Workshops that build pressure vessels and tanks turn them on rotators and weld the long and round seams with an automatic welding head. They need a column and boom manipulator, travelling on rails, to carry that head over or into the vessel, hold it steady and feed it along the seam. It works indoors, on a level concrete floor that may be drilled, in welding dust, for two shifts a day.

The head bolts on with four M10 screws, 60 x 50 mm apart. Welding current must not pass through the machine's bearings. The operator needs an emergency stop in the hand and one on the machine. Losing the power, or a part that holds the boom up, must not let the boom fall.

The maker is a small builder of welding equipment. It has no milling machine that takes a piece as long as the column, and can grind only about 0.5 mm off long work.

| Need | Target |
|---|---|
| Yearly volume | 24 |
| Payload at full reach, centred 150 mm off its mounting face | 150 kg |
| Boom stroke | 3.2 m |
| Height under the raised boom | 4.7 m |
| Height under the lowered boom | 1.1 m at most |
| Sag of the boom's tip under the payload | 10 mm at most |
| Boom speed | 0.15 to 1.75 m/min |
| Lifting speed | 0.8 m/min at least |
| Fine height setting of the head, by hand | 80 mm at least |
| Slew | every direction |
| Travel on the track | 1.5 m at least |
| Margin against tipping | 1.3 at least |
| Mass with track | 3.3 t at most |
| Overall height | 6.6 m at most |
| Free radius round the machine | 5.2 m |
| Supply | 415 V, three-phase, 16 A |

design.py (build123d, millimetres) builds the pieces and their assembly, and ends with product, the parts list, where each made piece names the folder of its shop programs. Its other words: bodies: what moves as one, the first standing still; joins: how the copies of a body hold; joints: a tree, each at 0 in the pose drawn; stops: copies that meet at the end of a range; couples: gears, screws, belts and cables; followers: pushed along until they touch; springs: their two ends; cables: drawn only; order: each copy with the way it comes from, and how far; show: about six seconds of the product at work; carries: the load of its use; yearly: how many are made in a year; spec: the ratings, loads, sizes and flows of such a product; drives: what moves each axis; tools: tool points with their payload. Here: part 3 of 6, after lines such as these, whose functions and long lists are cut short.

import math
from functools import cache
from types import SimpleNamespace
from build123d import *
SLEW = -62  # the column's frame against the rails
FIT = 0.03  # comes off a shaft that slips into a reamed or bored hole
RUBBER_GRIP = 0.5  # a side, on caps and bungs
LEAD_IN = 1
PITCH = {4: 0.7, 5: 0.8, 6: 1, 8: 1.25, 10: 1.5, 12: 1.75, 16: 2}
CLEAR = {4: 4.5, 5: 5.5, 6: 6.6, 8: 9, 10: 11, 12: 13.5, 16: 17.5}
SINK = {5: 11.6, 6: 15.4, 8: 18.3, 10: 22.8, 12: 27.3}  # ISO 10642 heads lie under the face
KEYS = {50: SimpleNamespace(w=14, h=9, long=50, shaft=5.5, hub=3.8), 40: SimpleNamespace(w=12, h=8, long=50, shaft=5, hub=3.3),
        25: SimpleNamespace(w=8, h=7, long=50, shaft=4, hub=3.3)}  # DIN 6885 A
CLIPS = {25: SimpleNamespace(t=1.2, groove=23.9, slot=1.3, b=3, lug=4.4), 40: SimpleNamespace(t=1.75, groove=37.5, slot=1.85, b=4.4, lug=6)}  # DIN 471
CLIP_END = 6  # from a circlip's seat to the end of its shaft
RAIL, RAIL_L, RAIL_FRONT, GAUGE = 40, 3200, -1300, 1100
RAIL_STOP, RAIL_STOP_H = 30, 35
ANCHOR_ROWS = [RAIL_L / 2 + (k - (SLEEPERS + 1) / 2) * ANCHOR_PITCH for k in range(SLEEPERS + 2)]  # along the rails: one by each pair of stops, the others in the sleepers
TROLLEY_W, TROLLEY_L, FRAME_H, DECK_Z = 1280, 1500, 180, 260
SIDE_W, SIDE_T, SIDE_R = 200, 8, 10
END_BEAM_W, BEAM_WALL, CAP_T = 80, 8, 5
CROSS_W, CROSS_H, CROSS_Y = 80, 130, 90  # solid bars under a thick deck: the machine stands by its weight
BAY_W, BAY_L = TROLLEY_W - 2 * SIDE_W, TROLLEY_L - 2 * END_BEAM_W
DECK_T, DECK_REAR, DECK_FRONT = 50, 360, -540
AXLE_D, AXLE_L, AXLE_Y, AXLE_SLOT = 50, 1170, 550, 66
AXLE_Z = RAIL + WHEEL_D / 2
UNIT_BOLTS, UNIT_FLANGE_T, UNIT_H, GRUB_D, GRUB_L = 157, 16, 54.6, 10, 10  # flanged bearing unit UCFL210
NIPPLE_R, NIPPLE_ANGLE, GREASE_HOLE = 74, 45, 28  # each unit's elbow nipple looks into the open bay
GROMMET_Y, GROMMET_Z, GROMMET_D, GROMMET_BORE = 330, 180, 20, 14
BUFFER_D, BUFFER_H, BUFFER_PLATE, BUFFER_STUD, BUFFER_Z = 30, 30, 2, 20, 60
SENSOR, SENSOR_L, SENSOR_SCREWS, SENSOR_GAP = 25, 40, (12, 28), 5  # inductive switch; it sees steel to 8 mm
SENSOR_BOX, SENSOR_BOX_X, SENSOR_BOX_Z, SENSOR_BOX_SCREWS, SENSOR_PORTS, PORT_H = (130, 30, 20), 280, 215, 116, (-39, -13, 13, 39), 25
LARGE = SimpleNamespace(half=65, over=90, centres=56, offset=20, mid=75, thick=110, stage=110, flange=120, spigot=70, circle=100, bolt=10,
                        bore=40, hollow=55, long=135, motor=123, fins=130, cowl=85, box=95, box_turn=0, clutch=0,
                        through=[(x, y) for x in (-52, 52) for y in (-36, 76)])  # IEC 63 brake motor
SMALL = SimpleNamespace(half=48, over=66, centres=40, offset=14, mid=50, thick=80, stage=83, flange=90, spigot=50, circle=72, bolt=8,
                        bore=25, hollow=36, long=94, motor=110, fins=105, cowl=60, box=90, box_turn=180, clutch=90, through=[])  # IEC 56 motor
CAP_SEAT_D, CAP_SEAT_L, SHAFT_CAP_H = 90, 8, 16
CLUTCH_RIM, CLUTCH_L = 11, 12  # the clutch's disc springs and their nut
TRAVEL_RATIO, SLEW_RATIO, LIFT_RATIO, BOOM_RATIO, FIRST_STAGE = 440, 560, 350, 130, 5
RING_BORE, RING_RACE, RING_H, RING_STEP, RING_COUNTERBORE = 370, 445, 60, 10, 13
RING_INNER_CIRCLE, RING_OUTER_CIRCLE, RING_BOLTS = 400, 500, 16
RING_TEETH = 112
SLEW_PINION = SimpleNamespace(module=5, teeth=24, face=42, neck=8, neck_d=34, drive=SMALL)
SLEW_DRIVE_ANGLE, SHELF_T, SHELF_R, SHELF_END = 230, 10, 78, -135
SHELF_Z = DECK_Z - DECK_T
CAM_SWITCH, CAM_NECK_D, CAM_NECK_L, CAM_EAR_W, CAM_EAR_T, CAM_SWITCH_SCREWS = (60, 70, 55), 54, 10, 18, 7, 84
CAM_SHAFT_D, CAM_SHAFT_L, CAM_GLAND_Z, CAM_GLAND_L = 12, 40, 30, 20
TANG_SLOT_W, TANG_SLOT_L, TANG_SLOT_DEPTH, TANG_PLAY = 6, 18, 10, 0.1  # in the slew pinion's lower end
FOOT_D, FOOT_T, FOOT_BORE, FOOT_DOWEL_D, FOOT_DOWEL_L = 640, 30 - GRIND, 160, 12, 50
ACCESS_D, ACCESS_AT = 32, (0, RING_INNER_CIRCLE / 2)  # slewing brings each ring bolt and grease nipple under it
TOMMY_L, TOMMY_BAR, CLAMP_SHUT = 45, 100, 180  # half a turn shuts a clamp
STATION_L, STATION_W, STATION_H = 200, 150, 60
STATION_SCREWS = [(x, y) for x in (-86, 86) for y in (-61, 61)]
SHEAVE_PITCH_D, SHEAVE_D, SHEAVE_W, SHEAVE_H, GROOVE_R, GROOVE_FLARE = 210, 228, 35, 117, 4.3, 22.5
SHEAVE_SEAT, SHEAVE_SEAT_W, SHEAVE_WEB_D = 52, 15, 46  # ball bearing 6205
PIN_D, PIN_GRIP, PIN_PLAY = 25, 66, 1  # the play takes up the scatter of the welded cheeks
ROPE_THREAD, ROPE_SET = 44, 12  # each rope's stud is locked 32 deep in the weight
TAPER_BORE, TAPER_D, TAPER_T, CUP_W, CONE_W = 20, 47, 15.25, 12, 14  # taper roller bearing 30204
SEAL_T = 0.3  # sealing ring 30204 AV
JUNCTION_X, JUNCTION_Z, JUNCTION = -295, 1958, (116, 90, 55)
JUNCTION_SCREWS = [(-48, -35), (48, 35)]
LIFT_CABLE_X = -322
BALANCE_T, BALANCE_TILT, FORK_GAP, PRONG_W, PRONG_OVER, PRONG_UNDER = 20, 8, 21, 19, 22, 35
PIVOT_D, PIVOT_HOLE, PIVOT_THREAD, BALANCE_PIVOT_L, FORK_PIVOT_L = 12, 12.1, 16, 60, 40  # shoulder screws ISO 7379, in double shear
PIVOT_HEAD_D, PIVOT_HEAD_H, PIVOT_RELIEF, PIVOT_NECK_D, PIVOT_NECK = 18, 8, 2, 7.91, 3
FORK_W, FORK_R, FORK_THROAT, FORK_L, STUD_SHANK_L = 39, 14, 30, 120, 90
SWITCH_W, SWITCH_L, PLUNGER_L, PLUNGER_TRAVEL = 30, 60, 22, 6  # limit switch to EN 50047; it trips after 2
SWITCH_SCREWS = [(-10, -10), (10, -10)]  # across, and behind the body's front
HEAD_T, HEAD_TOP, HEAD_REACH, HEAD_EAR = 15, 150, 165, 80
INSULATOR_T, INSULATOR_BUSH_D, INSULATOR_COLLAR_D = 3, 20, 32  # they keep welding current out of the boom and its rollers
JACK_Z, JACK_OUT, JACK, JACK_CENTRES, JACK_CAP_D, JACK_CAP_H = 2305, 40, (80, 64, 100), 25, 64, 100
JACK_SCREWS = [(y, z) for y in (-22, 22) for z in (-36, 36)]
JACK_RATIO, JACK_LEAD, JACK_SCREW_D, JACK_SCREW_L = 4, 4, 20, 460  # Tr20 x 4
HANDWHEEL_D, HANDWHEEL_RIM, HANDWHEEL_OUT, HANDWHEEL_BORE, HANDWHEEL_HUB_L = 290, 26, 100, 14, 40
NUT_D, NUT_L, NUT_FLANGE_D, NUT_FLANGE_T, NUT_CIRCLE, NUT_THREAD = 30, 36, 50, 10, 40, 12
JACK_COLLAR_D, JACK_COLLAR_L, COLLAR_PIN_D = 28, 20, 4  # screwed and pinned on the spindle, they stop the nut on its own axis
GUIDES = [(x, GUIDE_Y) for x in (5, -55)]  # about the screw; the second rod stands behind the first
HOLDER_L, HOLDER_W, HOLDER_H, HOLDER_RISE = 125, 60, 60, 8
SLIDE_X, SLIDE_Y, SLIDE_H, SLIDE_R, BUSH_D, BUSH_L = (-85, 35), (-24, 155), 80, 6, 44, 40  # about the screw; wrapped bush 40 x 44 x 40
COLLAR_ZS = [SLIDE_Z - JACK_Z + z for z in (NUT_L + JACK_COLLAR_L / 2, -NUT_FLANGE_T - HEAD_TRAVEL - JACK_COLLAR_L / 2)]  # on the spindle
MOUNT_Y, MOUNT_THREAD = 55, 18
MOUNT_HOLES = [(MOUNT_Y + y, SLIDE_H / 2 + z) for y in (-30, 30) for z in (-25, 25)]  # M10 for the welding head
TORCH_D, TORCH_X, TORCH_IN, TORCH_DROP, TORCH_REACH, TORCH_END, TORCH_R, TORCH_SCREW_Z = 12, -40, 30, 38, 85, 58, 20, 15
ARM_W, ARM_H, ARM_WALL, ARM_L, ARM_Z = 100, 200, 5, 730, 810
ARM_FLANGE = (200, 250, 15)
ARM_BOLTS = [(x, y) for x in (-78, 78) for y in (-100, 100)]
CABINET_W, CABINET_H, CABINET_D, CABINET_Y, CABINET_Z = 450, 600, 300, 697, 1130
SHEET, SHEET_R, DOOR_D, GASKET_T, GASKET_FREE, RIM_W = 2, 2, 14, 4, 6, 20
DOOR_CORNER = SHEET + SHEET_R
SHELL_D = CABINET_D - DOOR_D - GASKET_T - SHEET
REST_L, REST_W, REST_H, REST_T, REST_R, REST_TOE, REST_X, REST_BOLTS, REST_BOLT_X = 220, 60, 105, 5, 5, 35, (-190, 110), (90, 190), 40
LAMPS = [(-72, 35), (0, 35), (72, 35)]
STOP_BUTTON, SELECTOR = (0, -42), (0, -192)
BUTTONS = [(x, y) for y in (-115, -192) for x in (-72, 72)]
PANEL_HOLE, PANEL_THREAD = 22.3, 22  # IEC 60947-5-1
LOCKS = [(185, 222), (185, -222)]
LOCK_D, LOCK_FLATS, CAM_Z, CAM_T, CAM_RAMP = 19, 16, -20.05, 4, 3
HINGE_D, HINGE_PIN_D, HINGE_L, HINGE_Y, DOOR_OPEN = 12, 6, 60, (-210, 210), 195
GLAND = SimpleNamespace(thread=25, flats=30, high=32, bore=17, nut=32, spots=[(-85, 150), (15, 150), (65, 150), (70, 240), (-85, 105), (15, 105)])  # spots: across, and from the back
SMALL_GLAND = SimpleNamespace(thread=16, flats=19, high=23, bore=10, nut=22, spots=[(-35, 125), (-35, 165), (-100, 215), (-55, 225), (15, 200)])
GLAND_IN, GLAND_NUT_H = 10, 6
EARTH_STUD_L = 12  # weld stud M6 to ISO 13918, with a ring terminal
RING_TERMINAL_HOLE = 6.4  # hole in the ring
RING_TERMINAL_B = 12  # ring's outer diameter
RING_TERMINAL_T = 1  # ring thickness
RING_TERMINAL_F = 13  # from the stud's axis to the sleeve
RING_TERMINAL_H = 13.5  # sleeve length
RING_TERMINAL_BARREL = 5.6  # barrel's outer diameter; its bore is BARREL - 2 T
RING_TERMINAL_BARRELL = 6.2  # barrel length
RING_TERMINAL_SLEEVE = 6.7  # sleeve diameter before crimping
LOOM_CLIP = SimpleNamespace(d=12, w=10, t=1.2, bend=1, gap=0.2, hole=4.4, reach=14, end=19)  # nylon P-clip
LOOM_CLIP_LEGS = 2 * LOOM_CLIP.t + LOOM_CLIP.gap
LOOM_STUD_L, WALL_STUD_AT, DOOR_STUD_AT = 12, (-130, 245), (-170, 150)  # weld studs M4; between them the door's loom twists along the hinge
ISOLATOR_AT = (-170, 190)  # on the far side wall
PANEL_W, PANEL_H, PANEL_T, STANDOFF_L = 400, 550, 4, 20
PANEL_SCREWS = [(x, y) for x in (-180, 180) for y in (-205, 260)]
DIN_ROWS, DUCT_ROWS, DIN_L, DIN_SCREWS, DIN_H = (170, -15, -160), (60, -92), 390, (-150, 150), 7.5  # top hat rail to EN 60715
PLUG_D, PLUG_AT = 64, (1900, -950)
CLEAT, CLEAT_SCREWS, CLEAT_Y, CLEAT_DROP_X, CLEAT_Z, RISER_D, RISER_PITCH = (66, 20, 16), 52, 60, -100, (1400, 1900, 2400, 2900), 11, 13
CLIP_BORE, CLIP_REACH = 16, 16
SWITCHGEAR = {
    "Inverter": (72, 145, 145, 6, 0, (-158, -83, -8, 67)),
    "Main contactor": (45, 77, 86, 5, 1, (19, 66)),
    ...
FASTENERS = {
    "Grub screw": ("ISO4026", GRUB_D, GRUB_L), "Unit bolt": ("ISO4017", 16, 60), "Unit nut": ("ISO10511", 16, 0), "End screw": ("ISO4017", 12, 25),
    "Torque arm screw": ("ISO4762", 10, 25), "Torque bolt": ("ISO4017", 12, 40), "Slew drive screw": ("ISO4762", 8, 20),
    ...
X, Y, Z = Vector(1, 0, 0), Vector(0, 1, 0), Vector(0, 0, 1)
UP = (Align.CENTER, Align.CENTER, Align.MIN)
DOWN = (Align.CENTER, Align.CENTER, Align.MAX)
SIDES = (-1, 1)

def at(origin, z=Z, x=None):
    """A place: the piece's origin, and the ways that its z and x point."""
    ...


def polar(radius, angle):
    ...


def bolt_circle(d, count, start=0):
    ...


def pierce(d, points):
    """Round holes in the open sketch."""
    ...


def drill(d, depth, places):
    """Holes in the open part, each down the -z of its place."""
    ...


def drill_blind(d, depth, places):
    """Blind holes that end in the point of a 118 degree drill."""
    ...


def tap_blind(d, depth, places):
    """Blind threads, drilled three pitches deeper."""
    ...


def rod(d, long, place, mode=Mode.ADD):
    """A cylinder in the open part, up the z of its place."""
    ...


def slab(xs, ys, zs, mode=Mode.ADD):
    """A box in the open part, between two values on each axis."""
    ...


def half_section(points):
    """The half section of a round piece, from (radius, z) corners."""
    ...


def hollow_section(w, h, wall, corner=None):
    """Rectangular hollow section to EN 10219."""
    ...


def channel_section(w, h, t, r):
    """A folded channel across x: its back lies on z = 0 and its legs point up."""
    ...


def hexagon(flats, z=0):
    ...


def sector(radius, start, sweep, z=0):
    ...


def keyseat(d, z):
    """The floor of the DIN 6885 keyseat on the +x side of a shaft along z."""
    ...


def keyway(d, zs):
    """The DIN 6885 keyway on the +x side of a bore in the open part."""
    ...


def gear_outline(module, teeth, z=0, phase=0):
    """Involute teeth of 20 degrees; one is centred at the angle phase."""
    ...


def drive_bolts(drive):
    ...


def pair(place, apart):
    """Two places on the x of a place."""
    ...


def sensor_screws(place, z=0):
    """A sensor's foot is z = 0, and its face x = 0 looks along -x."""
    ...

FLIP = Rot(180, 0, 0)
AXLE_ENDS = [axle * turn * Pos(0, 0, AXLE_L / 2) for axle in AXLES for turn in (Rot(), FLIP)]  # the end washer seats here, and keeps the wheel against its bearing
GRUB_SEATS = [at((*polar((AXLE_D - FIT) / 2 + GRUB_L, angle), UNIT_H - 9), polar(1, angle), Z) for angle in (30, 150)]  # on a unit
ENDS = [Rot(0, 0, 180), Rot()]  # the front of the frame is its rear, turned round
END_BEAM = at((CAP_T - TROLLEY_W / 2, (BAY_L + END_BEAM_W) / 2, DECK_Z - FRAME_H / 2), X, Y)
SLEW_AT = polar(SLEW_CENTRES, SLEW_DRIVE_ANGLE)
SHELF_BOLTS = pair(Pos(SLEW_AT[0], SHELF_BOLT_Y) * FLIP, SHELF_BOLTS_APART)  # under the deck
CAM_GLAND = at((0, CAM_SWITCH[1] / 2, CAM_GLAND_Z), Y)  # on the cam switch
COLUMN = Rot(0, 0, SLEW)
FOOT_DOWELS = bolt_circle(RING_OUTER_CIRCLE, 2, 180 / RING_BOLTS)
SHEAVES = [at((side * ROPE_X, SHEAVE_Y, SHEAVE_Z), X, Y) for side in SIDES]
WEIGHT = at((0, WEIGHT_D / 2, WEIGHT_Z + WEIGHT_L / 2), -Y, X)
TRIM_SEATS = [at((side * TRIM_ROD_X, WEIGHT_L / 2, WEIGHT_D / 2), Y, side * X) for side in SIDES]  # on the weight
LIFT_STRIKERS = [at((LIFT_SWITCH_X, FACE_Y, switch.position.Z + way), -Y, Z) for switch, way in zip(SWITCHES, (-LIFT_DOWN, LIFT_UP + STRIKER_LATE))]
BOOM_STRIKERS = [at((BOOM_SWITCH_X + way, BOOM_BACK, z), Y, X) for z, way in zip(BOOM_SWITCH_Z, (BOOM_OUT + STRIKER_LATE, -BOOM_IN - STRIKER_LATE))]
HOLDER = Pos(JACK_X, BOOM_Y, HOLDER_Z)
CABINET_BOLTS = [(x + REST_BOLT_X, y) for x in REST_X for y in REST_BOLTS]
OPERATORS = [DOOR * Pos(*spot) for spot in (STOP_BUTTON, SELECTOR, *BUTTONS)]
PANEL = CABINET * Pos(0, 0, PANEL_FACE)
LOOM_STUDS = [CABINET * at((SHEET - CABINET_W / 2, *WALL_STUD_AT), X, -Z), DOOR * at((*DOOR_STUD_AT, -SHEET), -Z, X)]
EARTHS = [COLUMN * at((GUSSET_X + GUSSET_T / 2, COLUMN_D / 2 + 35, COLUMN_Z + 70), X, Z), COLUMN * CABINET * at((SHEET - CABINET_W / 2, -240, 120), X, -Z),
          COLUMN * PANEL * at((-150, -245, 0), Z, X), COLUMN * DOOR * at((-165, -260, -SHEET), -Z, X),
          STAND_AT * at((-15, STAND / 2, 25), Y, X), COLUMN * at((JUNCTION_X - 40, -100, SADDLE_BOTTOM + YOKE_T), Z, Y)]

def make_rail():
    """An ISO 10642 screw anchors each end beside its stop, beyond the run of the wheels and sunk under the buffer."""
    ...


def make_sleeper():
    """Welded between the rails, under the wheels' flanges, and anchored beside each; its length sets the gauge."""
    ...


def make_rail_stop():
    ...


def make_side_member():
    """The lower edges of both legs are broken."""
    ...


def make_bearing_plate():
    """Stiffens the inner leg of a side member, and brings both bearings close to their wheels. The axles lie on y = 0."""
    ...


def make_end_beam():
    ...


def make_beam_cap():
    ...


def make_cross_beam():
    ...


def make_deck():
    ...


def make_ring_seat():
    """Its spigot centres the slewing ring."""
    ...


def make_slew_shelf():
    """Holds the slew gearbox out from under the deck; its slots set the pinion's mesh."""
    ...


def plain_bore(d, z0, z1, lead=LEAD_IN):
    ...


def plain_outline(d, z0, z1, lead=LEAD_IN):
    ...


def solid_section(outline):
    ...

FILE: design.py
def make_slide_block():
    """Rests on the jack's nut, runs on the two guide rods, and carries the welding head or the torch arm."""
    with BuildPart() as block:
        slab(SLIDE_X, SLIDE_Y, (0, SLIDE_H))
        fillet(block.edges().filter_by(Axis.Z), SLIDE_R)
        for d, centres in ((NUT_D, [(0, 0)]), (BUSH_D, GUIDES)):
            with Locations(*[Pos(*centre) * FLIP for centre in centres]):
                CounterSinkHole(d / 2, d / 2 + 0.5, SLIDE_H, 90)
        tap_blind(5, NUT_THREAD, pair(FLIP, NUT_CIRCLE))
        tap_blind(10, MOUNT_THREAD, [at((SLIDE_X[0], y, z), -X) for y, z in MOUNT_HOLES])
        drill_blind(TORCH_D + 0.1, TORCH_IN, [Pos(TORCH_X, 0, 0) * FLIP])
        drill(8, -SLIDE_Y[0], [at((TORCH_X, SLIDE_Y[0], TORCH_SCREW_Z), -Y)])
    return block.part


def make_torch_arm():
    with BuildPart() as arm:
        with BuildLine(Plane.YZ):
            FilletPolyline((0, TORCH_IN), (0, -TORCH_DROP), (-TORCH_REACH, -TORCH_DROP), (-TORCH_REACH, -TORCH_DROP - TORCH_END), radius=TORCH_R)
        with BuildSketch(Plane.XY.offset(TORCH_IN)):
            Circle(TORCH_D / 2)
        sweep()
    return arm.part


# ================================================================ cabinet
def make_arm():
    with BuildPart() as arm:
        extrude(hollow_section(ARM_W, ARM_H, ARM_WALL), ARM_L)
    return arm.part


def make_arm_flange():
    with BuildPart() as flange:
        with BuildSketch():
            RectangleRounded(*ARM_FLANGE[:2], 10)
            pierce(CLEAR[10], ARM_BOLTS)
            pierce(20, [(0, 0)])  # vents the arm
        extrude(amount=ARM_FLANGE[2])
    return flange.part


def make_arm_cap():
    with BuildPart() as cap:
        with BuildSketch():
            RectangleRounded(ARM_W, ARM_H, 2 * ARM_WALL)
        extrude(amount=CAP_T)
    return cap.part


def make_cabinet_rest():
    """A folded bracket: the cabinet stands on its face z = 0, and its web tapers away from the arm."""
    with BuildPart() as rest:
        with BuildSketch(Plane.XZ):
            RectangleRounded(2 * REST_W, 2 * REST_H, REST_R + REST_T, align=Align.MIN)
            with Locations((REST_T, REST_T)):
                RectangleRounded(2 * REST_W, 2 * REST_H, REST_R, align=Align.MIN, mode=Mode.SUBTRACT)
            Rectangle(REST_W, REST_H, align=Align.MIN, mode=Mode.INTERSECT)
        extrude(amount=REST_L, dir=Y)
        with BuildSketch(Plane.YZ):
            Polygon((REST_L - REST_TOE, REST_H), (REST_L, REST_TOE), (REST_L, REST_H), align=None)
        extrude(amount=REST_T, dir=X, mode=Mode.SUBTRACT)
        drill(CLEAR[8], REST_T, [Pos(REST_BOLT_X, y, REST_T) for y in REST_BOLTS])
    return rest.part


def make_cabinet_shell():
    """Back and sides; x runs down the cabinet."""
    with BuildPart() as shell:
        extrude(channel_section(CABINET_W, SHELL_D, SHEET, SHEET_R), CABINET_H / 2 - SHEET, both=True)
        drill(CLEAR[6], SHEET, [Pos(-y, x, SHEET) for x, y in PANEL_SCREWS])
        drill(PANEL_HOLE, SHEET, [at((-ISOLATOR_AT[0], CABINET_W / 2, ISOLATOR_AT[1]), Y)])
    return shell.part


def cabinet_plan():
    with BuildSketch() as plan:
        Rectangle(CABINET_W, SHELL_D, align=(Align.CENTER, Align.MIN))
        fillet(plan.vertices().group_by(Axis.Y)[0], SHEET_R + SHEET)
    return plan.sketch


def make_cabinet_floor():
    with BuildPart() as floor:
        with BuildSketch():
            add(cabinet_plan())
            for gland in (GLAND, SMALL_GLAND):
                pierce(gland.thread + 0.3, gland.spots)
            pierce(CLEAR[8], CABINET_BOLTS)
        extrude(amount=SHEET)
    return floor.part


def make_cabinet_roof():
    with BuildPart() as roof:
        with BuildSketch():
            add(cabinet_plan())
            pierce(PANEL_HOLE, [(0, SHELL_D / 2)])
        extrude(amount=SHEET)
    return roof.part


def make_cabinet_rim():
    with BuildPart() as rim:
        with BuildSketch():
            Rectangle(CABINET_W, CABINET_H)
            RectangleRounded(CABINET_W - 2 * RIM_W, CABINET_H - 2 * RIM_W, 4, mode=Mode.SUBTRACT)
        extrude(amount=SHEET)
    return rim.part


def make_door_gasket():
    with BuildPart() as gasket:
        with BuildSketch():
            Rectangle(CABINET_W, CABINET_H)
            Rectangle(CABINET_W - RIM_W, CABINET_H - RIM_W, mode=Mode.SUBTRACT)
        extrude(amount=GASKET_FREE)
    return gasket.part


def door_cutouts():
    """Seen from inside."""
    with BuildSketch() as cutouts:
        with Locations(*[(x, -y) for x, y in (*LAMPS, STOP_BUTTON, SELECTOR, *BUTTONS)]):
            Circle(PANEL_HOLE / 2)
        with Locations(*LOCKS):
            add(lock_section(0.3))
    return cutouts.sketch


def lock_section(play=0):
    with BuildSketch() as section:
        Circle((LOCK_D + play) / 2)
        Rectangle(2 * LOCK_D, LOCK_FLATS + play, mode=Mode.INTERSECT)
    return section.sketch


def make_door():
    """A pan whose edge presses into the gasket; its outer face is z = 0."""
    with BuildPart() as door:
        extrude(channel_section(CABINET_H, DOOR_D, SHEET, SHEET_R), CABINET_W / 2 - DOOR_CORNER, both=True)
        extrude(channel_section(CABINET_W, DOOR_D, SHEET, SHEET_R).rotate(Axis.Z, 90), CABINET_H / 2 - DOOR_CORNER, both=True)
        extrude(door_cutouts(), SHEET, dir=Z, mode=Mode.SUBTRACT)
    return door.part


def make_door_corner():
    """Welded into an open corner of the pan, it closes the sealing edge."""
    with BuildPart() as corner:
        Box(DOOR_CORNER, DOOR_CORNER, DOOR_D, align=UP)
    return corner.part


def make_mounting_panel():
    with BuildPart() as panel:
        with BuildSketch():
            RectangleRounded(PANEL_W, PANEL_H, 6)
            pierce(CLEAR[6], PANEL_SCREWS)
            pierce(4, [(x, y) for y in DIN_ROWS + DUCT_ROWS for x in DIN_SCREWS])
        extrude(amount=PANEL_T)
    return panel.part


# ================================================================ bought: fasteners
FLATS = {4: 7, 6: 10, 8: 13, 10: 16, 12: 18, 16: 24}
SOCKET_HEAD = {4: 7, 5: 8.5, 6: 10, 8: 13, 10: 16, 12: 18, 16: 24}
BUTTON_HEAD = {4: 7.6, 5: 9.5, 6: 10.5}
HEAD_HEIGHT = {8: 5.3, 10: 6.4, 12: 7.5, 16: 10}
NUT_HEIGHT = {4: 3.2, 6: 5.2, 8: 6.8, 10: 8.4, 16: 14.8}
WASHERS = {4: (4.3, 9, 0.8), 6: (6.4, 12, 1.6), 8: (8.4, 16, 1.6), 10: (10.5, 20, 2), 12: (13, 24, 2.5), 16: (17, 30, 3)}


def chamfered_hexagon(flats, high):
    with BuildPart() as blank:
        extrude(hexagon(flats), high)
        revolve(solid_section(plain_outline(1.16 * flats, 0, high, 0.08 * flats)), Axis.Z, mode=Mode.INTERSECT)
    return blank.part


def make_ring(bore, d, high):
    with BuildPart() as ring:
        Cylinder(d / 2, high, align=UP)
        Hole(bore / 2)
    return ring.part


def make_nut(standard, d):
    with BuildPart() as nut:
        add(chamfered_hexagon(FLATS[d], d / 2 if standard == "ISO4035" else NUT_HEIGHT[d]))
        if standard == "ISO10511":
            rod(max(1.3 * d, 6), max(0.3 * d, 1.8), Pos(0, 0, NUT_HEIGHT[d]))
        Hole(d / 2)
    return nut.part


def make_screw(standard, d, long):
    shank = [(d / 2 - 0.5, -long), (d / 2, 0.5 - long)]
    head = {"ISO4762": lambda: [(d / 2, 0), (SOCKET_HEAD[d] / 2, 0), (SOCKET_HEAD[d] / 2, 0.9 * d), (SOCKET_HEAD[d] / 2 - 0.1 * d, d)],
            "ISO7380": lambda: [(d / 2, 0), (BUTTON_HEAD[d] / 2, 0), (BUTTON_HEAD[d] / 2, 0.1 * d), (0.7 * d, 0.4 * d), (0.4 * d, 0.55 * d)],
            "ISO10642": lambda: [(d / 2, -0.62 * d), (1.12 * d, 0)]}.get(standard, lambda: [(d / 2, 0)])()
    with BuildPart() as screw:
        revolve(solid_section(shank + head), Axis.Z)
        if standard == "ISO4017":
            add(chamfered_hexagon(FLATS[d], HEAD_HEIGHT[d]))
        else:
            extrude(hexagon((0.8 if standard == "ISO4762" else 0.55) * d, head[-1][1]), -0.45 * d, mode=Mode.SUBTRACT)
    return screw.part


@cache
def make_fastener(name):
    standard, d, long = FASTENERS[name]
    if standard == "ISO7089":
        return make_ring(*WASHERS[d])
    if ends := {"ISO2338": (0, long), "ROD": (-long, 0)}.get(standard):
        with BuildPart() as dowel:
            revolve(solid_section(plain_outline(d, *ends, d / 10)), Axis.Z)
        return dowel.part
    return make_screw(standard, d, long) if long else make_nut(standard, d)


def make_key(d):
    with BuildPart() as key:
        extrude(keyseat(d, 0), KEYS[d].h)
    return key.part


def make_circlip(d):
    clip = CLIPS[d]
    with BuildPart() as ring:
        with BuildSketch():
            with Locations((0, 0.2 * clip.b)):
                Circle(clip.groove / 2 + 0.8 * clip.b)
            Rectangle(3 * clip.lug, clip.groove / 2 + 0.8 * clip.lug, align=(Align.CENTER, Align.MAX))
            Circle(clip.groove / 2, mode=Mode.SUBTRACT)
            Rectangle(clip.lug, d, align=(Align.CENTER, Align.MAX), mode=Mode.SUBTRACT)
            pierce(2, [(side * clip.lug, -clip.groove / 2 - 0.3 * clip.lug) for side in SIDES])
        extrude(amount=clip.t)
    return ring.part


def make_tommy_screw():
    with BuildPart() as screw:
        revolve(solid_section([(4, -TOMMY_L), (6, 2 - TOMMY_L), (6, 0), (10, 0), (10, 24), (9, 25)]), Axis.Z)
        rod(10, TOMMY_BAR, at((-TOMMY_BAR / 2, 0, 16), X))
    return screw.part


def make_shoulder_screw(long):
    """ISO 7379; its shoulder stands on z = 0, and its M10 thread points down."""
    with BuildPart() as screw:
        rod(PIVOT_HEAD_D, PIVOT_HEAD_H, Pos(0, 0, long))
        chamfer(screw.edges().group_by(Axis.Z)[-1], 0.04 * PIVOT_HEAD_D)
        extrude(hexagon(6, long + PIVOT_HEAD_H), -4.9, mode=Mode.SUBTRACT)
        rod(0.94 * PIVOT_D, PIVOT_RELIEF, Pos(0, 0, long - PIVOT_RELIEF))
        rod(PIVOT_D, long - PIVOT_RELIEF, Pos())
        chamfer(screw.edges().group_by(Axis.Z)[0], 0.03 * PIVOT_D)
        rod(PIVOT_NECK_D, PIVOT_NECK, FLIP)
        rod(10, PIVOT_THREAD - PIVOT_NECK, Pos(0, 0, -PIVOT_THREAD))
        chamfer(screw.edges().group_by(Axis.Z)[0], 0.6 * PITCH[10])
    return screw.part


def make_buffer_plate():
    with BuildPart() as plate:
        revolve(solid_section([(3, -BUFFER_STUD), (4, 1 - BUFFER_STUD), (4, 0), (BUFFER_D / 2, 0), (BUFFER_D / 2, BUFFER_PLATE)]), Axis.Z)
    return plate.part


def make_buffer():
    with BuildPart() as buffer:
        rod(BUFFER_D, BUFFER_H - BUFFER_PLATE, Pos(0, 0, BUFFER_PLATE))
        fillet(buffer.edges().sort_by(Axis.Z)[-1], 2)
    return buffer.part


def make_grommet():
    half = [(GROMMET_D / 2, SIDE_T / 2), (GROMMET_D / 2 + 1.5, SIDE_T / 2), (GROMMET_D / 2, SIDE_T / 2 + 2), (GROMMET_BORE / 2, SIDE_T / 2 + 2)]
    with BuildPart() as grommet:
        revolve(half_section([(r, -z) for r, z in half[::-1]] + half), Axis.Z)
    return grommet.part


def make_access_plug():
    with BuildPart() as plug:
        revolve(solid_section([(ACCESS_D / 2 - 1, -12), (ACCESS_D / 2 + RUBBER_GRIP, -10), (ACCESS_D / 2 + RUBBER_GRIP, 0), (ACCESS_D / 2 + 3, 0), (ACCESS_D / 2 + 2, 2)]), Axis.Z)
        drill(ACCESS_D - 6, 12, [Pos()])
    return plug.part


def make_shaft_cap():
    """Covers the free end of a gearbox's hollow shaft."""
    with BuildPart() as cap:
        Cylinder(CAP_SEAT_D / 2 + 3, SHAFT_CAP_H, align=UP)
        fillet(cap.edges().sort_by(Axis.Z)[-1], 3)
        drill(CAP_SEAT_D - 2 * RUBBER_GRIP, SHAFT_CAP_H - 3, [FLIP])
    return cap.part


def make_insulating_bush():
    with BuildPart() as bush:
        rod(INSULATOR_BUSH_D, HEAD_T - 0.5, FLIP)
        rod(INSULATOR_COLLAR_D, INSULATOR_T, Pos())
        Hole(WASHERS[16][0] / 2)
    return bush.part


# ================================================================ bought: bearings
def grease_nipple(place):
    """A head to DIN 71412 in the open part, up the z of its place."""
    revolve(place * solid_section([(3, 0), (3, 3), (2.4, 4), (2.4, 6), (3.25, 7), (3.25, 8), (1.6, 10.5)]), Axis(place.position, Plane(place).z_dir))


def make_unit_housing():
    with BuildPart() as housing:
        with BuildSketch():
            Circle(57.5)
            with Locations(*pair(Pos(), UNIT_BOLTS)):
                Circle(20)
            Polygon((-88, -17.5), (-27.5, -50), (27.5, -50), (88, -17.5), (88, 17.5), (27.5, 50), (-27.5, 50), (-88, 17.5), align=None)
            pierce(19, pair(Pos(), UNIT_BOLTS))
        extrude(amount=UNIT_FLANGE_T)
        with Locations((0, 0, UNIT_FLANGE_T)):
            Cone(55.5, 53, 24, align=UP)
        rod(9, NIPPLE_R + 5, at((0, 0, 28), polar(1, NIPPLE_ANGLE)))
        grease_nipple(Pos(*polar(NIPPLE_R, NIPPLE_ANGLE), 25) * FLIP)
        revolve(solid_section([(31.3, 0), (31.3, 15), (38.3, 22), (31.3, 29), (31.3, 34), (45, 34), (45, 40)]), Axis.Z, mode=Mode.SUBTRACT)
    return housing.part


def make_unit_insert():
    with BuildPart() as insert:
        revolve(half_section([(AXLE_D / 2, 3), (31.2, 3), (31.2, 15), (38.2, 22), (31.2, 29), (31.2, UNIT_H), (AXLE_D / 2, UNIT_H)]), Axis.Z)
        drill(GRUB_D, 2 * GRUB_L, GRUB_SEATS)
    return insert.part


def make_taper_cup():
    with BuildPart() as cup:
        revolve(half_section([(18.2, 0), (TAPER_D / 2 - 1, 0), (TAPER_D / 2, 1), (TAPER_D / 2, CUP_W), (21, CUP_W)]), Axis.Z)
    return cup.part


def make_taper_cone():
    """The inner ring with its cage of rollers."""
    with BuildPart() as cone:
        revolve(half_section([(TAPER_BORE / 2, TAPER_T - CONE_W), (13.5, TAPER_T - CONE_W), (13.5, 3), (18.85, 3), (20.95, CUP_W), (16.5, 13), (16.5, TAPER_T),
                              (TAPER_BORE / 2 + 1, TAPER_T), (TAPER_BORE / 2, TAPER_T - 1)]), Axis.Z)
    return cone.part


def make_sealing_ring():
    """A dished steel disc, clamped against the inner ring; its rim rubs on the face of the outer ring and keeps the grease in."""
    rim, lip, back = TAPER_D / 2 - 1, CUP_W + 0.02, TAPER_T + SEAL_T
    with BuildPart() as ring:
        revolve(half_section([(TAPER_BORE / 2, TAPER_T), (rim - SEAL_T, TAPER_T), (rim - SEAL_T, lip), (rim, lip), (rim, back), (TAPER_BORE / 2, back)]), Axis.Z)
    return ring.part


def race(play):
    """The crossed rollers' track, at mid height of the slewing ring."""
    return [(RING_RACE / 2 + play + r, RING_H / 2 + z) for r, z in ((0, -10), (10, 0), (0, 10))]


def make_slewing_inner_ring():
    top = RING_H - RING_STEP
    with BuildPart() as ring:
        revolve(half_section([(RING_BORE / 2, 0), (RING_RACE / 2, 0), *race(0), (RING_RACE / 2, top), (RING_BORE / 2, top)]), Axis.Z)
        with Locations(*[(x, y, top) for x, y in bolt_circle(RING_INNER_CIRCLE, RING_BOLTS)]):
            CounterBoreHole(CLEAR[12] / 2, 10, RING_COUNTERBORE)
        for spot in bolt_circle(RING_INNER_CIRCLE, 2, 180 / RING_BOLTS):
            drill(22, RING_COUNTERBORE, [Pos(*spot, top)])
            grease_nipple(Pos(*spot, top - RING_COUNTERBORE))
    return ring.part


def make_slewing_gear_ring():
    with BuildPart() as ring:
        extrude(gear_outline(SLEW_PINION.module, RING_TEETH, RING_STEP, SLEW_DRIVE_ANGLE - SLEW + 180 / RING_TEETH), RING_H - RING_STEP, dir=Z)
        revolve(solid_section([(RING_RACE / 2 + 0.1, 0), *race(0.1), (RING_RACE / 2 + 0.1, RING_H)]), Axis.Z, mode=Mode.SUBTRACT)
        drill(16, 32, [Pos(x, y, RING_H) for x, y in bolt_circle(RING_OUTER_CIRCLE, RING_BOLTS)])
        drill(FOOT_DOWEL_D, FOOT_DOWEL_L / 2, [Pos(x, y, RING_H) for x, y in FOOT_DOWELS])
    return ring.part


# ================================================================ bought: gearmotors; the face is z = 0 and the motor points along +x
def motor_axis(drive):
    """The middle of the motor's flange, with z toward its fan."""
    return at((drive.stage, drive.offset, -drive.mid), X, -Z) * Rot(0, 0, drive.box_turn)


def worm_axis(drive):
    return at((0, drive.centres, -drive.mid), X)


def cap_seat(place):
    return place * FLIP * Pos(0, 0, LARGE.long - 2)


def gear_radii(drive):
    """Worm wheel, worm, first-stage wheel and motor pinion."""
    pinion = (drive.centres - drive.offset) / (FIRST_STAGE + 1)
    return 0.8 * drive.centres, 0.2 * drive.centres - 0.1, FIRST_STAGE * pinion - 0.1, pinion


def make_gear_case(drive):
    wheel, worm, first, pinion = gear_radii(drive)
    with BuildPart() as case:
        slab((-drive.half, drive.stage), (-drive.half, drive.over), (-drive.mid - drive.thick / 2, drive.thick / 2 - drive.mid))
        fillet(case.edges().filter_by(Axis.Z).group_by(Axis.X)[0], drive.half / 3)
        rod(drive.flange, drive.long - 2, FLIP)
        rod(drive.spigot, 3, Pos())
        for spot in drive.through:
            rod(2 * drive.bolt, drive.mid, Pos(*spot) * FLIP)
            drill(CLEAR[drive.bolt], drive.mid + drive.thick / 2, [Pos(*spot)])
            drill(2 * drive.bolt, drive.bolt, [Pos(*spot, -drive.mid - drive.thick / 2)])  # spot face
        Hole(drive.hollow / 2 + 0.05)
        rod(2 * wheel + 6, drive.thick / 4 + 0.1, Pos(0, 0, -drive.mid - drive.thick / 8 - 0.05), Mode.SUBTRACT)
        rod(2 * worm + 0.1, 2 * drive.half, worm_axis(drive) * Pos(0, 0, 9.95 - drive.half), Mode.SUBTRACT)
        rod(2 * first + 2, 16.1, worm_axis(drive) * Pos(0, 0, drive.half + 4.95), Mode.SUBTRACT)
        drill(2 * pinion + 4, drive.stage - drive.half - 3, [motor_axis(drive)])
        drill(drive.bolt, 1.8 * drive.bolt, [Pos(*spot) for spot in drive_bolts(drive)])
        if drive.bore == LARGE.bore:
            with Locations(cap_seat(Pos())):
                add(make_ring(CAP_SEAT_D - 8, CAP_SEAT_D, CAP_SEAT_L))
        if drive.clutch:
            rod(drive.hollow + 2 * CLUTCH_RIM + 2, CLUTCH_L + 3, Pos(0, 0, -drive.long), Mode.SUBTRACT)
    return case.part


def make_worm_wheel(drive):
    """On its hollow shaft."""
    with BuildPart() as wheel:
        rod(drive.hollow, drive.long, FLIP)
        with Locations((0, 0, -drive.mid)):
            Cylinder(gear_radii(drive)[0], drive.thick / 4)
        revolve(solid_section(plain_bore(drive.bore, -drive.long, 0, 0.5)), Axis.Z, mode=Mode.SUBTRACT)
        keyway(drive.bore, (-drive.long, 0))
    return wheel.part


def make_clutch(drive):
    """A ring nut and disc springs on the hollow shaft, which press the worm wheel between its friction cones."""
    bore, rim = drive.hollow / 2, drive.hollow / 2 + CLUTCH_RIM
    with BuildPart() as clutch:
        revolve(half_section([(bore, 0), (rim, 0), (rim, 6), (bore + 3, 7), (rim, 9), (rim, 10), (bore, CLUTCH_L)]), Axis.Z)
        with PolarLocations(rim, 4):
            Box(6, 6, 6, align=UP, mode=Mode.SUBTRACT)
    return clutch.part


def make_worm(drive):
    """With the wheel of the helical stage."""
    _, worm, first, _ = gear_radii(drive)
    with BuildPart() as shaft:
        rod(2 * worm, 2 * drive.half, Pos(0, 0, 10 - drive.half))
        rod(2 * first, 16, Pos(0, 0, drive.half + 5))
    return shaft.part


def make_motor(drive):
    """Finned frame with stator, terminal box and fan cowl."""
    d, end = drive.motor, drive.fins + drive.cowl
    with BuildPart() as motor:
        with BuildSketch(Plane.XY.offset(12)):
            Circle(0.43 * d)
            with PolarLocations(0.45 * d, 24):
                Rectangle(0.09 * d, 3)
        extrude(amount=drive.fins - 12)
        revolve(solid_section([(0.38 * d, 0), (0.48 * d, 6), (0.48 * d, 12)]), Axis.Z)
        revolve(half_section([(0.4 * d, drive.fins - 6), (d / 2, drive.fins - 6), (d / 2, end - 8), (d / 2 - 8, end), (0, end), (0, end - 2), (d / 2 - 9, end - 2),
                              (d / 2 - 2, end - 9), (d / 2 - 2, drive.fins), (0.4 * d, drive.fins)]), Axis.Z)
        with Locations((0, 0, end)), PolarLocations(0.26 * d, 12):
            Box(0.24 * d, 6, 6, mode=Mode.SUBTRACT)  # air grille
        slab((0.4 * d, drive.box), (-0.3 * d, 0.3 * d), (20, 20 + 0.6 * d))
        Hole(gear_radii(drive)[3] + 0.05, drive.fins)
        rod(d / 2 + 0.6, drive.fins - 39.9, Pos(0, 0, 19.95), Mode.SUBTRACT)
    return motor.part


def make_rotor(drive):
    """Pinion, cage rotor and fan on one shaft."""
    nose, fan = drive.half + 5 - drive.stage, drive.fins + drive.cowl - 34
    with BuildPart() as rotor:
        rod(2 * gear_radii(drive)[3], fan - nose, Pos(0, 0, nose))
        rod(drive.motor / 2, drive.fins - 40, Pos(0, 0, 20))
        rod(0.2 * drive.motor, 20, Pos(0, 0, fan))
        with Locations((0, 0, fan)), PolarLocations(0.22 * drive.motor, 7):
            Box(0.3 * drive.motor, 3, 20, align=UP)
    return rotor.part


def make_brake():
    """Spring-applied, 4 N m, under the fan cowl."""
    with BuildPart() as brake:
        revolve(half_section([(6.1, 0), (43.5, 0), (43.5, 6), (36, 6), (36, 12), (43.5, 12), (43.5, 42), (6.1, 42)]), Axis.Z)
    return brake.part


def make_cam_switch():
    """Hangs under the shelf and counts the slew pinion's turns, so that it stays in step with the column when the clutch slips."""
    with BuildPart() as switch:
        with BuildSketch(Plane.XY.offset(CAM_NECK_L)):
            RectangleRounded(*CAM_SWITCH[:2], 8)
        extrude(amount=CAM_SWITCH[2])
        rod(CAM_NECK_D, CAM_NECK_L, Pos())
        rod(SMALL.spigot, 3, FLIP)
        with BuildSketch():
            SlotCenterToCenter(CAM_SWITCH_SCREWS, CAM_EAR_W)
            pierce(CLEAR[5], pair(Pos(), CAM_SWITCH_SCREWS))
        extrude(amount=CAM_EAR_T)
        rod(16, CAM_GLAND_L, CAM_GLAND)
        Cylinder((CAM_SHAFT_D + FIT) / 2, 2 * CAM_SHAFT_L, mode=Mode.SUBTRACT)
    return switch.part


def make_cam_switch_shaft():
    """Its tang stands in the slot of the slew pinion."""
    reach = SHELF_T - CLIP_END + TANG_SLOT_DEPTH - LEAD_IN
    with BuildPart() as shaft:
        rod(CAM_SHAFT_D, reach + CAM_SHAFT_L, Pos(0, 0, -reach))
        with Locations(*[(0, side * (TANG_SLOT_W - TANG_PLAY + CAM_SHAFT_D) / 2, -reach) for side in SIDES]):
            Box(CAM_SHAFT_D, CAM_SHAFT_D, TANG_SLOT_DEPTH, align=UP, mode=Mode.SUBTRACT)
        chamfer(shaft.edges().group_by(Axis.Z)[0], LEAD_IN)
    return shaft.part


# ================================================================ bought: rope ends, screw jack, handwheel
def make_rope_fork():
    with BuildPart() as fork:
        Cylinder(FORK_R, FORK_W)
        slab((-FORK_R, FORK_R), (0, FORK_THROAT + 12), (-FORK_W / 2, FORK_W / 2))
        rod(15, FORK_L, at((0, 0, 0), Y))
        slab((-FORK_R, FORK_R), (-FORK_R, FORK_THROAT), (-FORK_GAP / 2, FORK_GAP / 2), Mode.SUBTRACT)
        Hole(PIVOT_HOLE / 2)
    return fork.part


def make_rope_stud():
    with BuildPart() as stud:
        rod(16, ROPE_THREAD, FLIP)
        extrude(hexagon(19), 12)
        rod(15, STUD_SHANK_L, Pos())
    return stud.part


def make_jack_case():
    wheel = JACK_CENTRES - HANDWHEEL_BORE / 2
    with BuildPart() as case:
        Box(*JACK)
        fillet(case.edges().filter_by(Axis.X), 5)
        rod(JACK_CAP_D, JACK_CAP_H, Pos(0, 0, JACK[2] / 2))  # holds the thrust bearings
        fillet(case.edges().group_by(Axis.Z)[-1], 24)
        drill(JACK_SCREW_D + 0.1, JACK[2], [Pos(0, 0, JACK[2] / 2)])
        Cylinder(wheel + 1, 20.1, mode=Mode.SUBTRACT)
        rod(HANDWHEEL_BORE + 0.1, JACK[1], at((-JACK_CENTRES, 25.05, 0), -Y), Mode.SUBTRACT)
        rod(22, 5.1, at((-JACK_CENTRES, 25.05, 0), -Y), Mode.SUBTRACT)
        drill(CLEAR[8], JACK[0], [at((JACK[0] / 2, y, z), X) for y, z in JACK_SCREWS])
    return case.part


def make_jack_worm():
    with BuildPart() as worm:
        rod(HANDWHEEL_BORE, HANDWHEEL_OUT + 25, Pos(0, 0, -25))
        rod(20, 5, Pos(0, 0, -25))
        slab((HANDWHEEL_BORE / 2 - 1, HANDWHEEL_BORE), (-5, 5), (HANDWHEEL_OUT - HANDWHEEL_HUB_L, HANDWHEEL_OUT - 15), Mode.SUBTRACT)  # flat for the set screw
    return worm.part


def make_jack_spindle():
    with BuildPart() as spindle:
        rod(JACK_SCREW_D, JACK_SCREW_L + 45, Pos(0, 0, -JACK_SCREW_L))
        chamfer(spindle.edges().sort_by(Axis.Z)[0], 2)
        Cylinder(JACK_CENTRES - HANDWHEEL_BORE / 2 - 0.1, 20)
        drill(COLLAR_PIN_D, JACK_COLLAR_D, [at((JACK_COLLAR_D / 2, 0, z), X) for z in COLLAR_ZS])
    return spindle.part


def make_jack_collar():
    with BuildPart() as collar:
        Cylinder(JACK_COLLAR_D / 2, JACK_COLLAR_L)
        Hole(JACK_SCREW_D / 2)
        Cylinder(COLLAR_PIN_D / 2, 2 * JACK_COLLAR_D, rotation=(0, 90, 0), mode=Mode.SUBTRACT)
    return collar.part


def make_jack_nut():
    with BuildPart() as nut:
        rod(NUT_D - FIT, NUT_L, Pos())
        rod(NUT_FLANGE_D, NUT_FLANGE_T, FLIP)
        Hole(JACK_SCREW_D / 2 + 0.05)
        drill(CLEAR[5], NUT_FLANGE_T, pair(Pos(), NUT_CIRCLE))
    return nut.part


HUB_D, HUB_SCREW_Z = 36, -30


def make_handwheel():
    rim = (HANDWHEEL_D - HANDWHEEL_RIM) / 2
    with BuildPart() as wheel:
        rod(HUB_D, HANDWHEEL_HUB_L + 10, Pos(0, 0, -HANDWHEEL_HUB_L))
        for angle in (50, 170, 290):
            rod(16, rim - 12, at(polar(10, angle), polar(1, angle), Z))
        with BuildSketch(Plane.XZ):
            with Locations((rim, 0)):
                RectangleRounded(HANDWHEEL_RIM, HANDWHEEL_RIM, HANDWHEEL_RIM / 2 - 1)
        revolve(axis=Axis.Z)
        Hole(HANDWHEEL_BORE / 2)
        drill(8, HUB_D / 2, [at((HUB_D / 2, 0, HUB_SCREW_Z), X)])
    return wheel.part


# ================================================================ bought: electrics
def make_switch_body():
    with BuildPart() as body:
        slab((-SWITCH_W / 2, SWITCH_W / 2), (-SWITCH_L, 0), (-SWITCH_W / 2, SWITCH_W / 2))
        fillet(body.edges().filter_by(Axis.Z), 3)
        rod(16, 14, at((0, -SWITCH_L, 0), -Y))  # gland
        drill(10.1, 10, [at((0, 0, 0), Y)])
        drill(14.1, 3 + PLUNGER_TRAVEL, [at((0, -10, 0), Y)])
        drill(CLEAR[4], SWITCH_W, [Pos(x, y, SWITCH_W / 2) for x, y in SWITCH_SCREWS])
    return body.part


def make_switch_plunger():
    with BuildPart() as plunger:
        rod(14, 3, at((0, -13, 0), Y))
        rod(10, PLUNGER_L + 3, at((0, -10, 0), Y))
        rod(12, 5, at((-2.5, PLUNGER_L - 6, 0), X))  # roller
    return plunger.part


def make_sensor():
    """Its slotted holes set the gap."""
    with BuildPart() as sensor:
        slab((0, SENSOR_L), (-SENSOR / 2, SENSOR / 2), (0, SENSOR))
        fillet(sensor.edges().filter_by(Axis.Z), 2)
        with BuildSketch(), Locations(*sensor_screws(Pos())):
            SlotCenterToCenter(4, CLEAR[4])
        extrude(amount=SENSOR, mode=Mode.SUBTRACT)
    return sensor.part


def make_sensor_box():
    """Four keyed M12 sockets, drawn with their plugs."""
    with BuildPart() as box:
        Box(*SENSOR_BOX, align=UP)
        fillet(box.edges().filter_by(Axis.Z), 5)
        for x in SENSOR_PORTS:
            rod(15, PORT_H, Pos(x, 0, SENSOR_BOX[2]))
        drill(CLEAR[4], SENSOR_BOX[2], pair(Pos(0, 0, SENSOR_BOX[2]), SENSOR_BOX_SCREWS))
    return box.part


# The mouths of the junction box's glands, with the diameter and length of each.
RISER_INLETS = [Pos(x, 26, JUNCTION[2] + 22) for x in (28, 2, -24)]
BOOM_INLET, EARTH_INLET = Pos(-25, -22, JUNCTION[2] + 22), Pos(-40, 2, JUNCTION[2] + 16)
LIFT_INLET = at((LIFT_CABLE_X - JUNCTION_X, 0, -25), -Z)  # lines the hole in the saddle
SWITCH_INLETS = [at((-JUNCTION[0] / 2 - 16, 15 * k - 45, 15 + 12 * (k % 2)), -X) for k in (1, 2, 3, 4, 5)]

INLETS = [*[(inlet, 24, 22) for inlet in (*RISER_INLETS, BOOM_INLET)], (LIFT_INLET, 22, 25), *[(inlet, 15, 16) for inlet in (EARTH_INLET, *SWITCH_INLETS)]]


def make_junction_box():
    with BuildPart() as box:
        Box(*JUNCTION, align=UP)
        fillet(box.edges().filter_by(Axis.Z), 6)
        with Locations(*[(x, y, JUNCTION[2]) for x, y in JUNCTION_SCREWS]):
            CounterBoreHole(CLEAR[5] / 2, 5.5, JUNCTION[2] - 6)
        for inlet, d, long in INLETS:
            rod(d, long, inlet * FLIP)
    return box.part


STATION_BUTTONS = [(x, y) for x in (5, 55) for y in (-40, 0, 40)]
STATION_STOP, STATION_KNOB = (-52, 30), (-52, -30)


def make_station():
    with BuildPart() as station:
        Box(STATION_L, STATION_W, STATION_H, align=UP)
        fillet(station.edges().filter_by(Axis.Z), 12)
        fillet(station.edges().filter_by(Plane.XY), 4)
        drill(9, 4, [Pos(x, y, STATION_H) for x, y in STATION_SCREWS])  # its lid's sunken screws
        for side in SIDES:
            rod(24, 40, at((-STATION_L / 2, side * 45, STATION_H - 18), -X))  # glands
    return station.part


def make_station_button(d, high):
    with BuildPart() as button:
        Cylinder(d / 2, high, align=UP)
        fillet(button.edges().sort_by(Axis.Z)[-1], high / 3)
    return button.part


def panel_part(front, behind):
    """A device for a 22 mm panel hole: its threaded barrel, and the (radius, z) outline of what stands in front."""
    with BuildPart() as device:
        revolve(solid_section([(PANEL_THREAD / 2, -behind), (PANEL_THREAD / 2, 0), *front]), Axis.Z)
    return device.part


def make_lamp():
    return panel_part([(14.5, 0), (14.5, 4), (13, 4), (12, 10), (8, 12)], 42)


def make_push_button():
    return panel_part([(14.75, 0), (14.75, 10), (13.5, 11), (12, 11), (12, 9), (11.25, 9), (11.25, 11)], 20)


def make_stop_button():
    return panel_part([(15, 0), (15, 10), (11, 10), (11, 22), (20, 24), (20, 32), (14, 38)], 21)


def make_selector():
    with BuildPart() as selector:
        add(panel_part([(15, 0), (15, 9), (11.5, 9), (11.5, 12)], 20))
        slab((-3.5, 3.5), (-14, 14), (11, 25))
    return selector.part


def make_isolator():
    with BuildPart() as isolator:
        add(panel_part([(15, 0), (15, 12)], 20))
        slab((-24, 24), (-24, 24), (0, 5))
        slab((-18, 18), (-4, 4), (11, 25))
    return isolator.part


def make_beacon_base():
    return panel_part([(24, 0), (24, 26), (21, 30)], 24)


def make_beacon_lens():
    with BuildPart() as lens:
        Cone(20, 17, 48, align=UP)
        fillet(lens.edges().sort_by(Axis.Z)[-1], 12)
    return lens.part


def make_contact_block(w, h, deep):
    """Clips on to the end of a barrel."""
    with BuildPart() as block:
        Box(w, h, deep, align=DOWN)
        drill(PANEL_THREAD, 8, [Pos()])
    return block.part


def make_thin_nut(thread, flats, high):
    with BuildPart() as nut:
        extrude(hexagon(flats), high)
        Hole(thread / 2)
    return nut.part


def make_gland(size):
    with BuildPart() as gland:
        revolve(solid_section([(size.thread / 2, -GLAND_IN), (size.thread / 2, 8), (size.flats / 2, 8), (size.flats / 2, size.high - 6), (size.bore / 2 + 2, size.high)]), Axis.Z)
        extrude(hexagon(size.flats), 7)
        Hole(size.bore / 2)
    return gland.part


def make_lock_barrel():
    with BuildPart() as barrel:
        extrude(lock_section(), -20)
        revolve(solid_section([(14, 0), (14, 3), (12, 5)]), Axis.Z)
        Hole(6.05)
        extrude(sector(10, -30, 150, 3), 2, mode=Mode.SUBTRACT)  # a quarter turn
    return barrel.part


def make_lock_knob():
    with BuildPart() as knob:
        rod(12, 25.05, Pos(0, 0, CAM_Z))
        extrude(sector(9.8, -30, 60, 3.05), 1.95)
        slab((-3, 3), (-17, 17), (5.2, 18))  # wing
        rod(6, 2, Pos(0, 0, 4))
        slab((-4, 4), (-4, 4), (CAM_Z - CAM_T + 0.5, CAM_Z))
        drill(5, 12, [Pos(0, 0, CAM_Z - CAM_T) * FLIP])
    return knob.part


def make_lock_cam():
    with BuildPart() as cam:
        with BuildSketch(Plane.YZ.offset(-8)):  # a ramp on each edge draws the door onto its gasket
            with Locations((0, CAM_Z)):
                Polygon((-13, -CAM_T), (13, -CAM_T), (13, -CAM_RAMP), (4.5, 0), (-4.5, 0), (-13, -CAM_RAMP), align=None)
        extrude(amount=43)
        slab((-4, 4), (-4, 4), (CAM_Z - CAM_T, CAM_Z), Mode.SUBTRACT)
    return cam.part


def make_hinge_knuckle():
    with BuildPart() as knuckle:
        rod(HINGE_D, HINGE_L / 2, Pos())
        slab((0, HINGE_D / 2), (-HINGE_D / 2, -1), (0, HINGE_L / 2))  # weld land
        Hole(HINGE_PIN_D / 2)
    return knuckle.part


def make_hinge_pin():
    with BuildPart() as pin:
        rod(HINGE_D - 1, 4, Pos(0, 0, HINGE_L / 2))
        fillet(pin.edges().sort_by(Axis.Z)[-1], 3)
        Cylinder(HINGE_PIN_D / 2, HINGE_L)
    return pin.part


def make_din_rail():
    with BuildPart() as rail:
        slab((-DIN_L / 2, DIN_L / 2), (-13.5, 13.5), (0, DIN_H))
        slab((-DIN_L / 2, DIN_L / 2), (-17.5, 17.5), (DIN_H - 1, DIN_H))
        slab((-DIN_L / 2, DIN_L / 2), (-12.5, 12.5), (1, DIN_H), Mode.SUBTRACT)
        drill(CLEAR[4], 1, [Pos(x, 0, 1) for x in DIN_SCREWS])
    return rail.part


def make_duct():
    with BuildPart() as duct:
        slab((-DIN_L / 2, DIN_L / 2), (-15, 15), (0, 50))
        slab((-DIN_L / 2, DIN_L / 2), (-13.5, 13.5), (1, 50), Mode.SUBTRACT)
        with Locations((0, 0, 10)), GridLocations(20, 0, 19, 1):
            Box(8, 30, 40, align=UP, mode=Mode.SUBTRACT)
        drill(CLEAR[4], 1, [Pos(x, 0, 1) for x in DIN_SCREWS])
    return duct.part


def make_switchgear(name):
    """A stepped body with a row of terminals on each shoulder; its claws grip the rail, whose face is z = 0."""
    w, h, deep, poles = SWITCHGEAR[name][:4]
    with BuildPart() as device:
        slab((-w / 2, w / 2), (-h / 2, h / 2), (-4, 0.7 * deep))
        slab((-w / 2, w / 2), (12 - h / 2, h / 2 - 12), (0, deep))
        slab((-w / 2, w / 2), (-17.5, 17.5), (-1, 0), Mode.SUBTRACT)
        slab((-w / 2, w / 2), (-17, 17), (-4, 0), Mode.SUBTRACT)
        with Locations((0, 0, 0.7 * deep)), GridLocations(w / poles, h - 12, poles, 2):
            Box(4, 6, 8, mode=Mode.SUBTRACT)
    return device.part


def make_mains_plug():
    """The lead enters at z = 0; five pins stand in the shroud."""
    with BuildPart() as plug:
        revolve(solid_section([(12, 0), (16, 4), (16, 24), (26, 40), (PLUG_D / 2, 88), (PLUG_D / 2, 96), (28, 96), (28, 132)]), Axis.Z)
        drill(50, 34, [Pos(0, 0, 132)])
        for pin in bolt_circle(26.5, 5):
            rod(5, 30, Pos(*pin, 98))
    return plug.part


def make_earth_stud():
    with BuildPart() as stud:
        revolve(solid_section([(3.75, 0), (3.75, 1), (3, 1), (3, EARTH_STUD_L)]), Axis.Z)
    return stud.part


def make_ring_terminal_terminal():
    with BuildPart() as terminal:
        with BuildSketch():
            Circle(RING_TERMINAL_B / 2)
            with Locations((RING_TERMINAL_F / 2 - 0.1, 0)):
                Rectangle(RING_TERMINAL_F - 0.2, 0.85 * RING_TERMINAL_BARREL)  # the neck, which runs into the barrel
            Circle(RING_TERMINAL_HOLE / 2, mode=Mode.SUBTRACT)
        extrude(amount=RING_TERMINAL_T)
        with BuildSketch(Plane.YZ.offset(RING_TERMINAL_F - 0.8)):
            with Locations((0, RING_TERMINAL_BARREL / 2)):
                Circle(RING_TERMINAL_BARREL / 2)
                Circle(RING_TERMINAL_BARREL / 2 - RING_TERMINAL_T, mode=Mode.SUBTRACT)
        extrude(amount=RING_TERMINAL_BARRELL)
    return terminal.part


def make_ring_terminal_sleeve():
    with BuildPart() as sleeve:
        with BuildSketch(Plane.YZ.offset(RING_TERMINAL_F)):
            with Locations((0, RING_TERMINAL_BARREL / 2)):
                Circle(RING_TERMINAL_SLEEVE / 2)
                Circle(RING_TERMINAL_BARREL / 2 + 0.03, mode=Mode.SUBTRACT)
        extrude(amount=RING_TERMINAL_H)
        fillet(sleeve.edges().filter_by(GeomType.CIRCLE).group_by(Axis.X)[-1].sort_by(SortBy.RADIUS)[-1], 0.2)
    return sleeve.part


def make_cable_clip():
    with BuildPart() as clip:
        rod(CLIP_BORE + 4, 12, at((0, -6, CLIP_BORE / 2 + 2), Y))
        slab((0, CLIP_REACH + 6), (-6, 6), (0, 2))
        rod(CLIP_BORE, 12, at((0, -6, CLIP_BORE / 2 + 2), Y), Mode.SUBTRACT)
        drill(CLEAR[5], 2, [Pos(CLIP_REACH, 0, 2)])
    return clip.part


def make_loom_stud():
    with BuildPart() as stud:
        revolve(solid_section([(2.75, 0), (2.75, 1), (2, 1), (2, LOOM_STUD_L - 0.4), (1.6, LOOM_STUD_L)]), Axis.Z)
    return stud.part


def make_loom_clip():
    """Drawn closed; the loom runs along y, and the stud stands at +x."""
    clip = LOOM_CLIP
    loop, bend = (clip.d + clip.t) / 2, clip.bend + clip.t / 2  # to the middle of the band
    middle, upper = loop + clip.t / 2, LOOM_CLIP_LEGS - clip.t / 2
    fall = math.degrees(math.asin((middle - upper - bend) / (loop + bend)))
    knee = polar(loop + bend, fall)[0]
    with BuildPart() as band:
        with BuildLine(Plane.XZ) as path:
            Line((clip.end, clip.t / 2), (0, clip.t / 2))
            CenterArc((0, middle), loop, -90, -270 - fall)
            CenterArc((knee, upper + bend), bend, 180 - fall, 90 + fall)
            Line((knee, upper), (clip.end, upper))
        with BuildSketch(Plane((clip.end, 0, clip.t / 2), x_dir=Y, z_dir=-X)):
            Rectangle(clip.w, clip.t)
        sweep(path=path.line)
        drill(clip.hole, LOOM_CLIP_LEGS, [Pos(clip.reach, 0, LOOM_CLIP_LEGS)])
        fillet(band.edges().filter_by(Axis.Z).group_by(Axis.X)[-1], 0.4 * clip.w)
    return band.part


def make_cable_cleat():
    with BuildPart() as cleat:
        Box(*CLEAT, align=UP)
        drill(RISER_D, CLEAT[1], [at((k * RISER_PITCH, CLEAT[1] / 2, CLEAT[2] / 2), Y) for k in (-1, 0, 1)])
        drill(CLEAR[5], CLEAT[2], pair(Pos(0, 0, CLEAT[2]), CLEAT_SCREWS))
    return cleat.part


# ================================================================ assembly
def put(piece, places):
    return [place * piece for place in places]


def up(piece, places):
    """Copies at places in the column's frame."""
    return [COLUMN * place * piece for place in places]


def spots(place, points, z=0):
    return [place * Pos(x, y, z) for x, y in points]


def both_ends(place, z):
    """Two places that look outward, z from the middle of a place."""
    return [place * turn * Pos(0, 0, z) for turn in (FLIP, Rot())]


def sunk(d):
    """How far a countersunk head lies under the face."""
    return (SINK[d] - 2.24 * d) / 2


def rail_places(name):
    row, xs = SWITCHGEAR[name][4:]
    return [PANEL * Pos(x, DIN_ROWS[row], DIN_H) for x in xs]


def on_loom_studs(z=0, x=0):
    """Places above the washer that spans the flange of each stud."""
    return [stud * Pos(x, 0, WASHERS[6][2] + z) for stud in LOOM_STUDS]


if __name__ == "__main__":
    fastener = make_fastener
    worm_wheel, worm, motor, rotor, brake = make_worm_wheel(LARGE), make_worm(LARGE), make_motor(LARGE), make_rotor(LARGE), make_brake()
    axle_key, penny_washer = make_key(AXLE_D), make_ring(17, 50, 3)
    shaft_ends, stacks = AXLE_ENDS + spots(COLUMN * HOLDER, GUIDES, HOLDER_H), [WEIGHT * seat for seat in TRIM_SEATS]
    large_key, circlip, lamp, push_button = make_key(LARGE.bore), make_circlip(PIN_D), make_lamp(), make_push_button()
    brake_seat = motor_axis(LARGE) * Pos(0, 0, LARGE.fins)
    sheave_bearings = [place for sheave in SHEAVES for place in both_ends(sheave, SHEAVE_W / 2 - SHEAVE_SEAT_W)]
    contacts, contact_seats = make_contact_block(30, 40, 36), [place * Pos(0, 0, -12) for place in OPERATORS]
    strikers, tags = LIFT_STRIKERS + BOOM_STRIKERS, [stud * Pos(0, 0, WASHERS[8][2]) for stud in EARTHS]
    assembly = Compound(children=[
        *put(make_rail(), [at((side * GAUGE / 2, RAIL_FRONT, RAIL / 2), Y, X) for side in SIDES]),  # Rail
        *put(make_rail_stop(), [Pos(side * GAUGE / 2, RAIL_FRONT + y, RAIL) for y in (RAIL_STOP / 2, RAIL_L - RAIL_STOP / 2) for side in SIDES]),  # Rail stop
        *put(make_sleeper(), [Pos(0, RAIL_FRONT + y) for y in ANCHOR_ROWS[1:-1]]),  # Sleeper

        *put(make_side_member(), [at((side * (TROLLEY_W - SIDE_W) / 2, 0, DECK_Z), -Z, side * Y) for side in SIDES]),  # Side member
        *put(make_bearing_plate(), [at((side * (BAY_W / 2 + SIDE_T), 0, AXLE_Z), side * X, side * Y) for side in SIDES]),  # Bearing plate
        *put(make_end_beam(), [end * END_BEAM for end in ENDS]),  # End beam
        *put(make_beam_cap(), [at((side * (TROLLEY_W / 2 - CAP_T), end * (BAY_L + END_BEAM_W) / 2, DECK_Z - FRAME_H / 2), side * X, side * Y) for end in SIDES for side in SIDES]),  # Beam cap
        *put(make_cross_beam(), [at((-BAY_W / 2, end * CROSS_Y, DECK_Z - DECK_T - CROSS_H / 2), X, Y) for end in SIDES]),  # Cross beam
        Pos(0, 0, DECK_Z - DECK_T) * make_deck(),  # Deck-1
        Pos(0, 0, DECK_Z) * make_ring_seat(),  # Ring seat-1
        Pos(*SLEW_AT, SHELF_Z - SHELF_T) * make_slew_shelf(),  # Slew shelf-1
        *put(fastener("Shelf washer"), [Pos(0, 0, SHELF_Z - SHELF_T) * bolt for bolt in SHELF_BOLTS]),  # Shelf washer
        *put(fastener("Shelf bolt"), [Pos(0, 0, SHELF_Z - SHELF_T - WASHERS[12][2]) * bolt for bolt in SHELF_BOLTS]),  # Shelf bolt
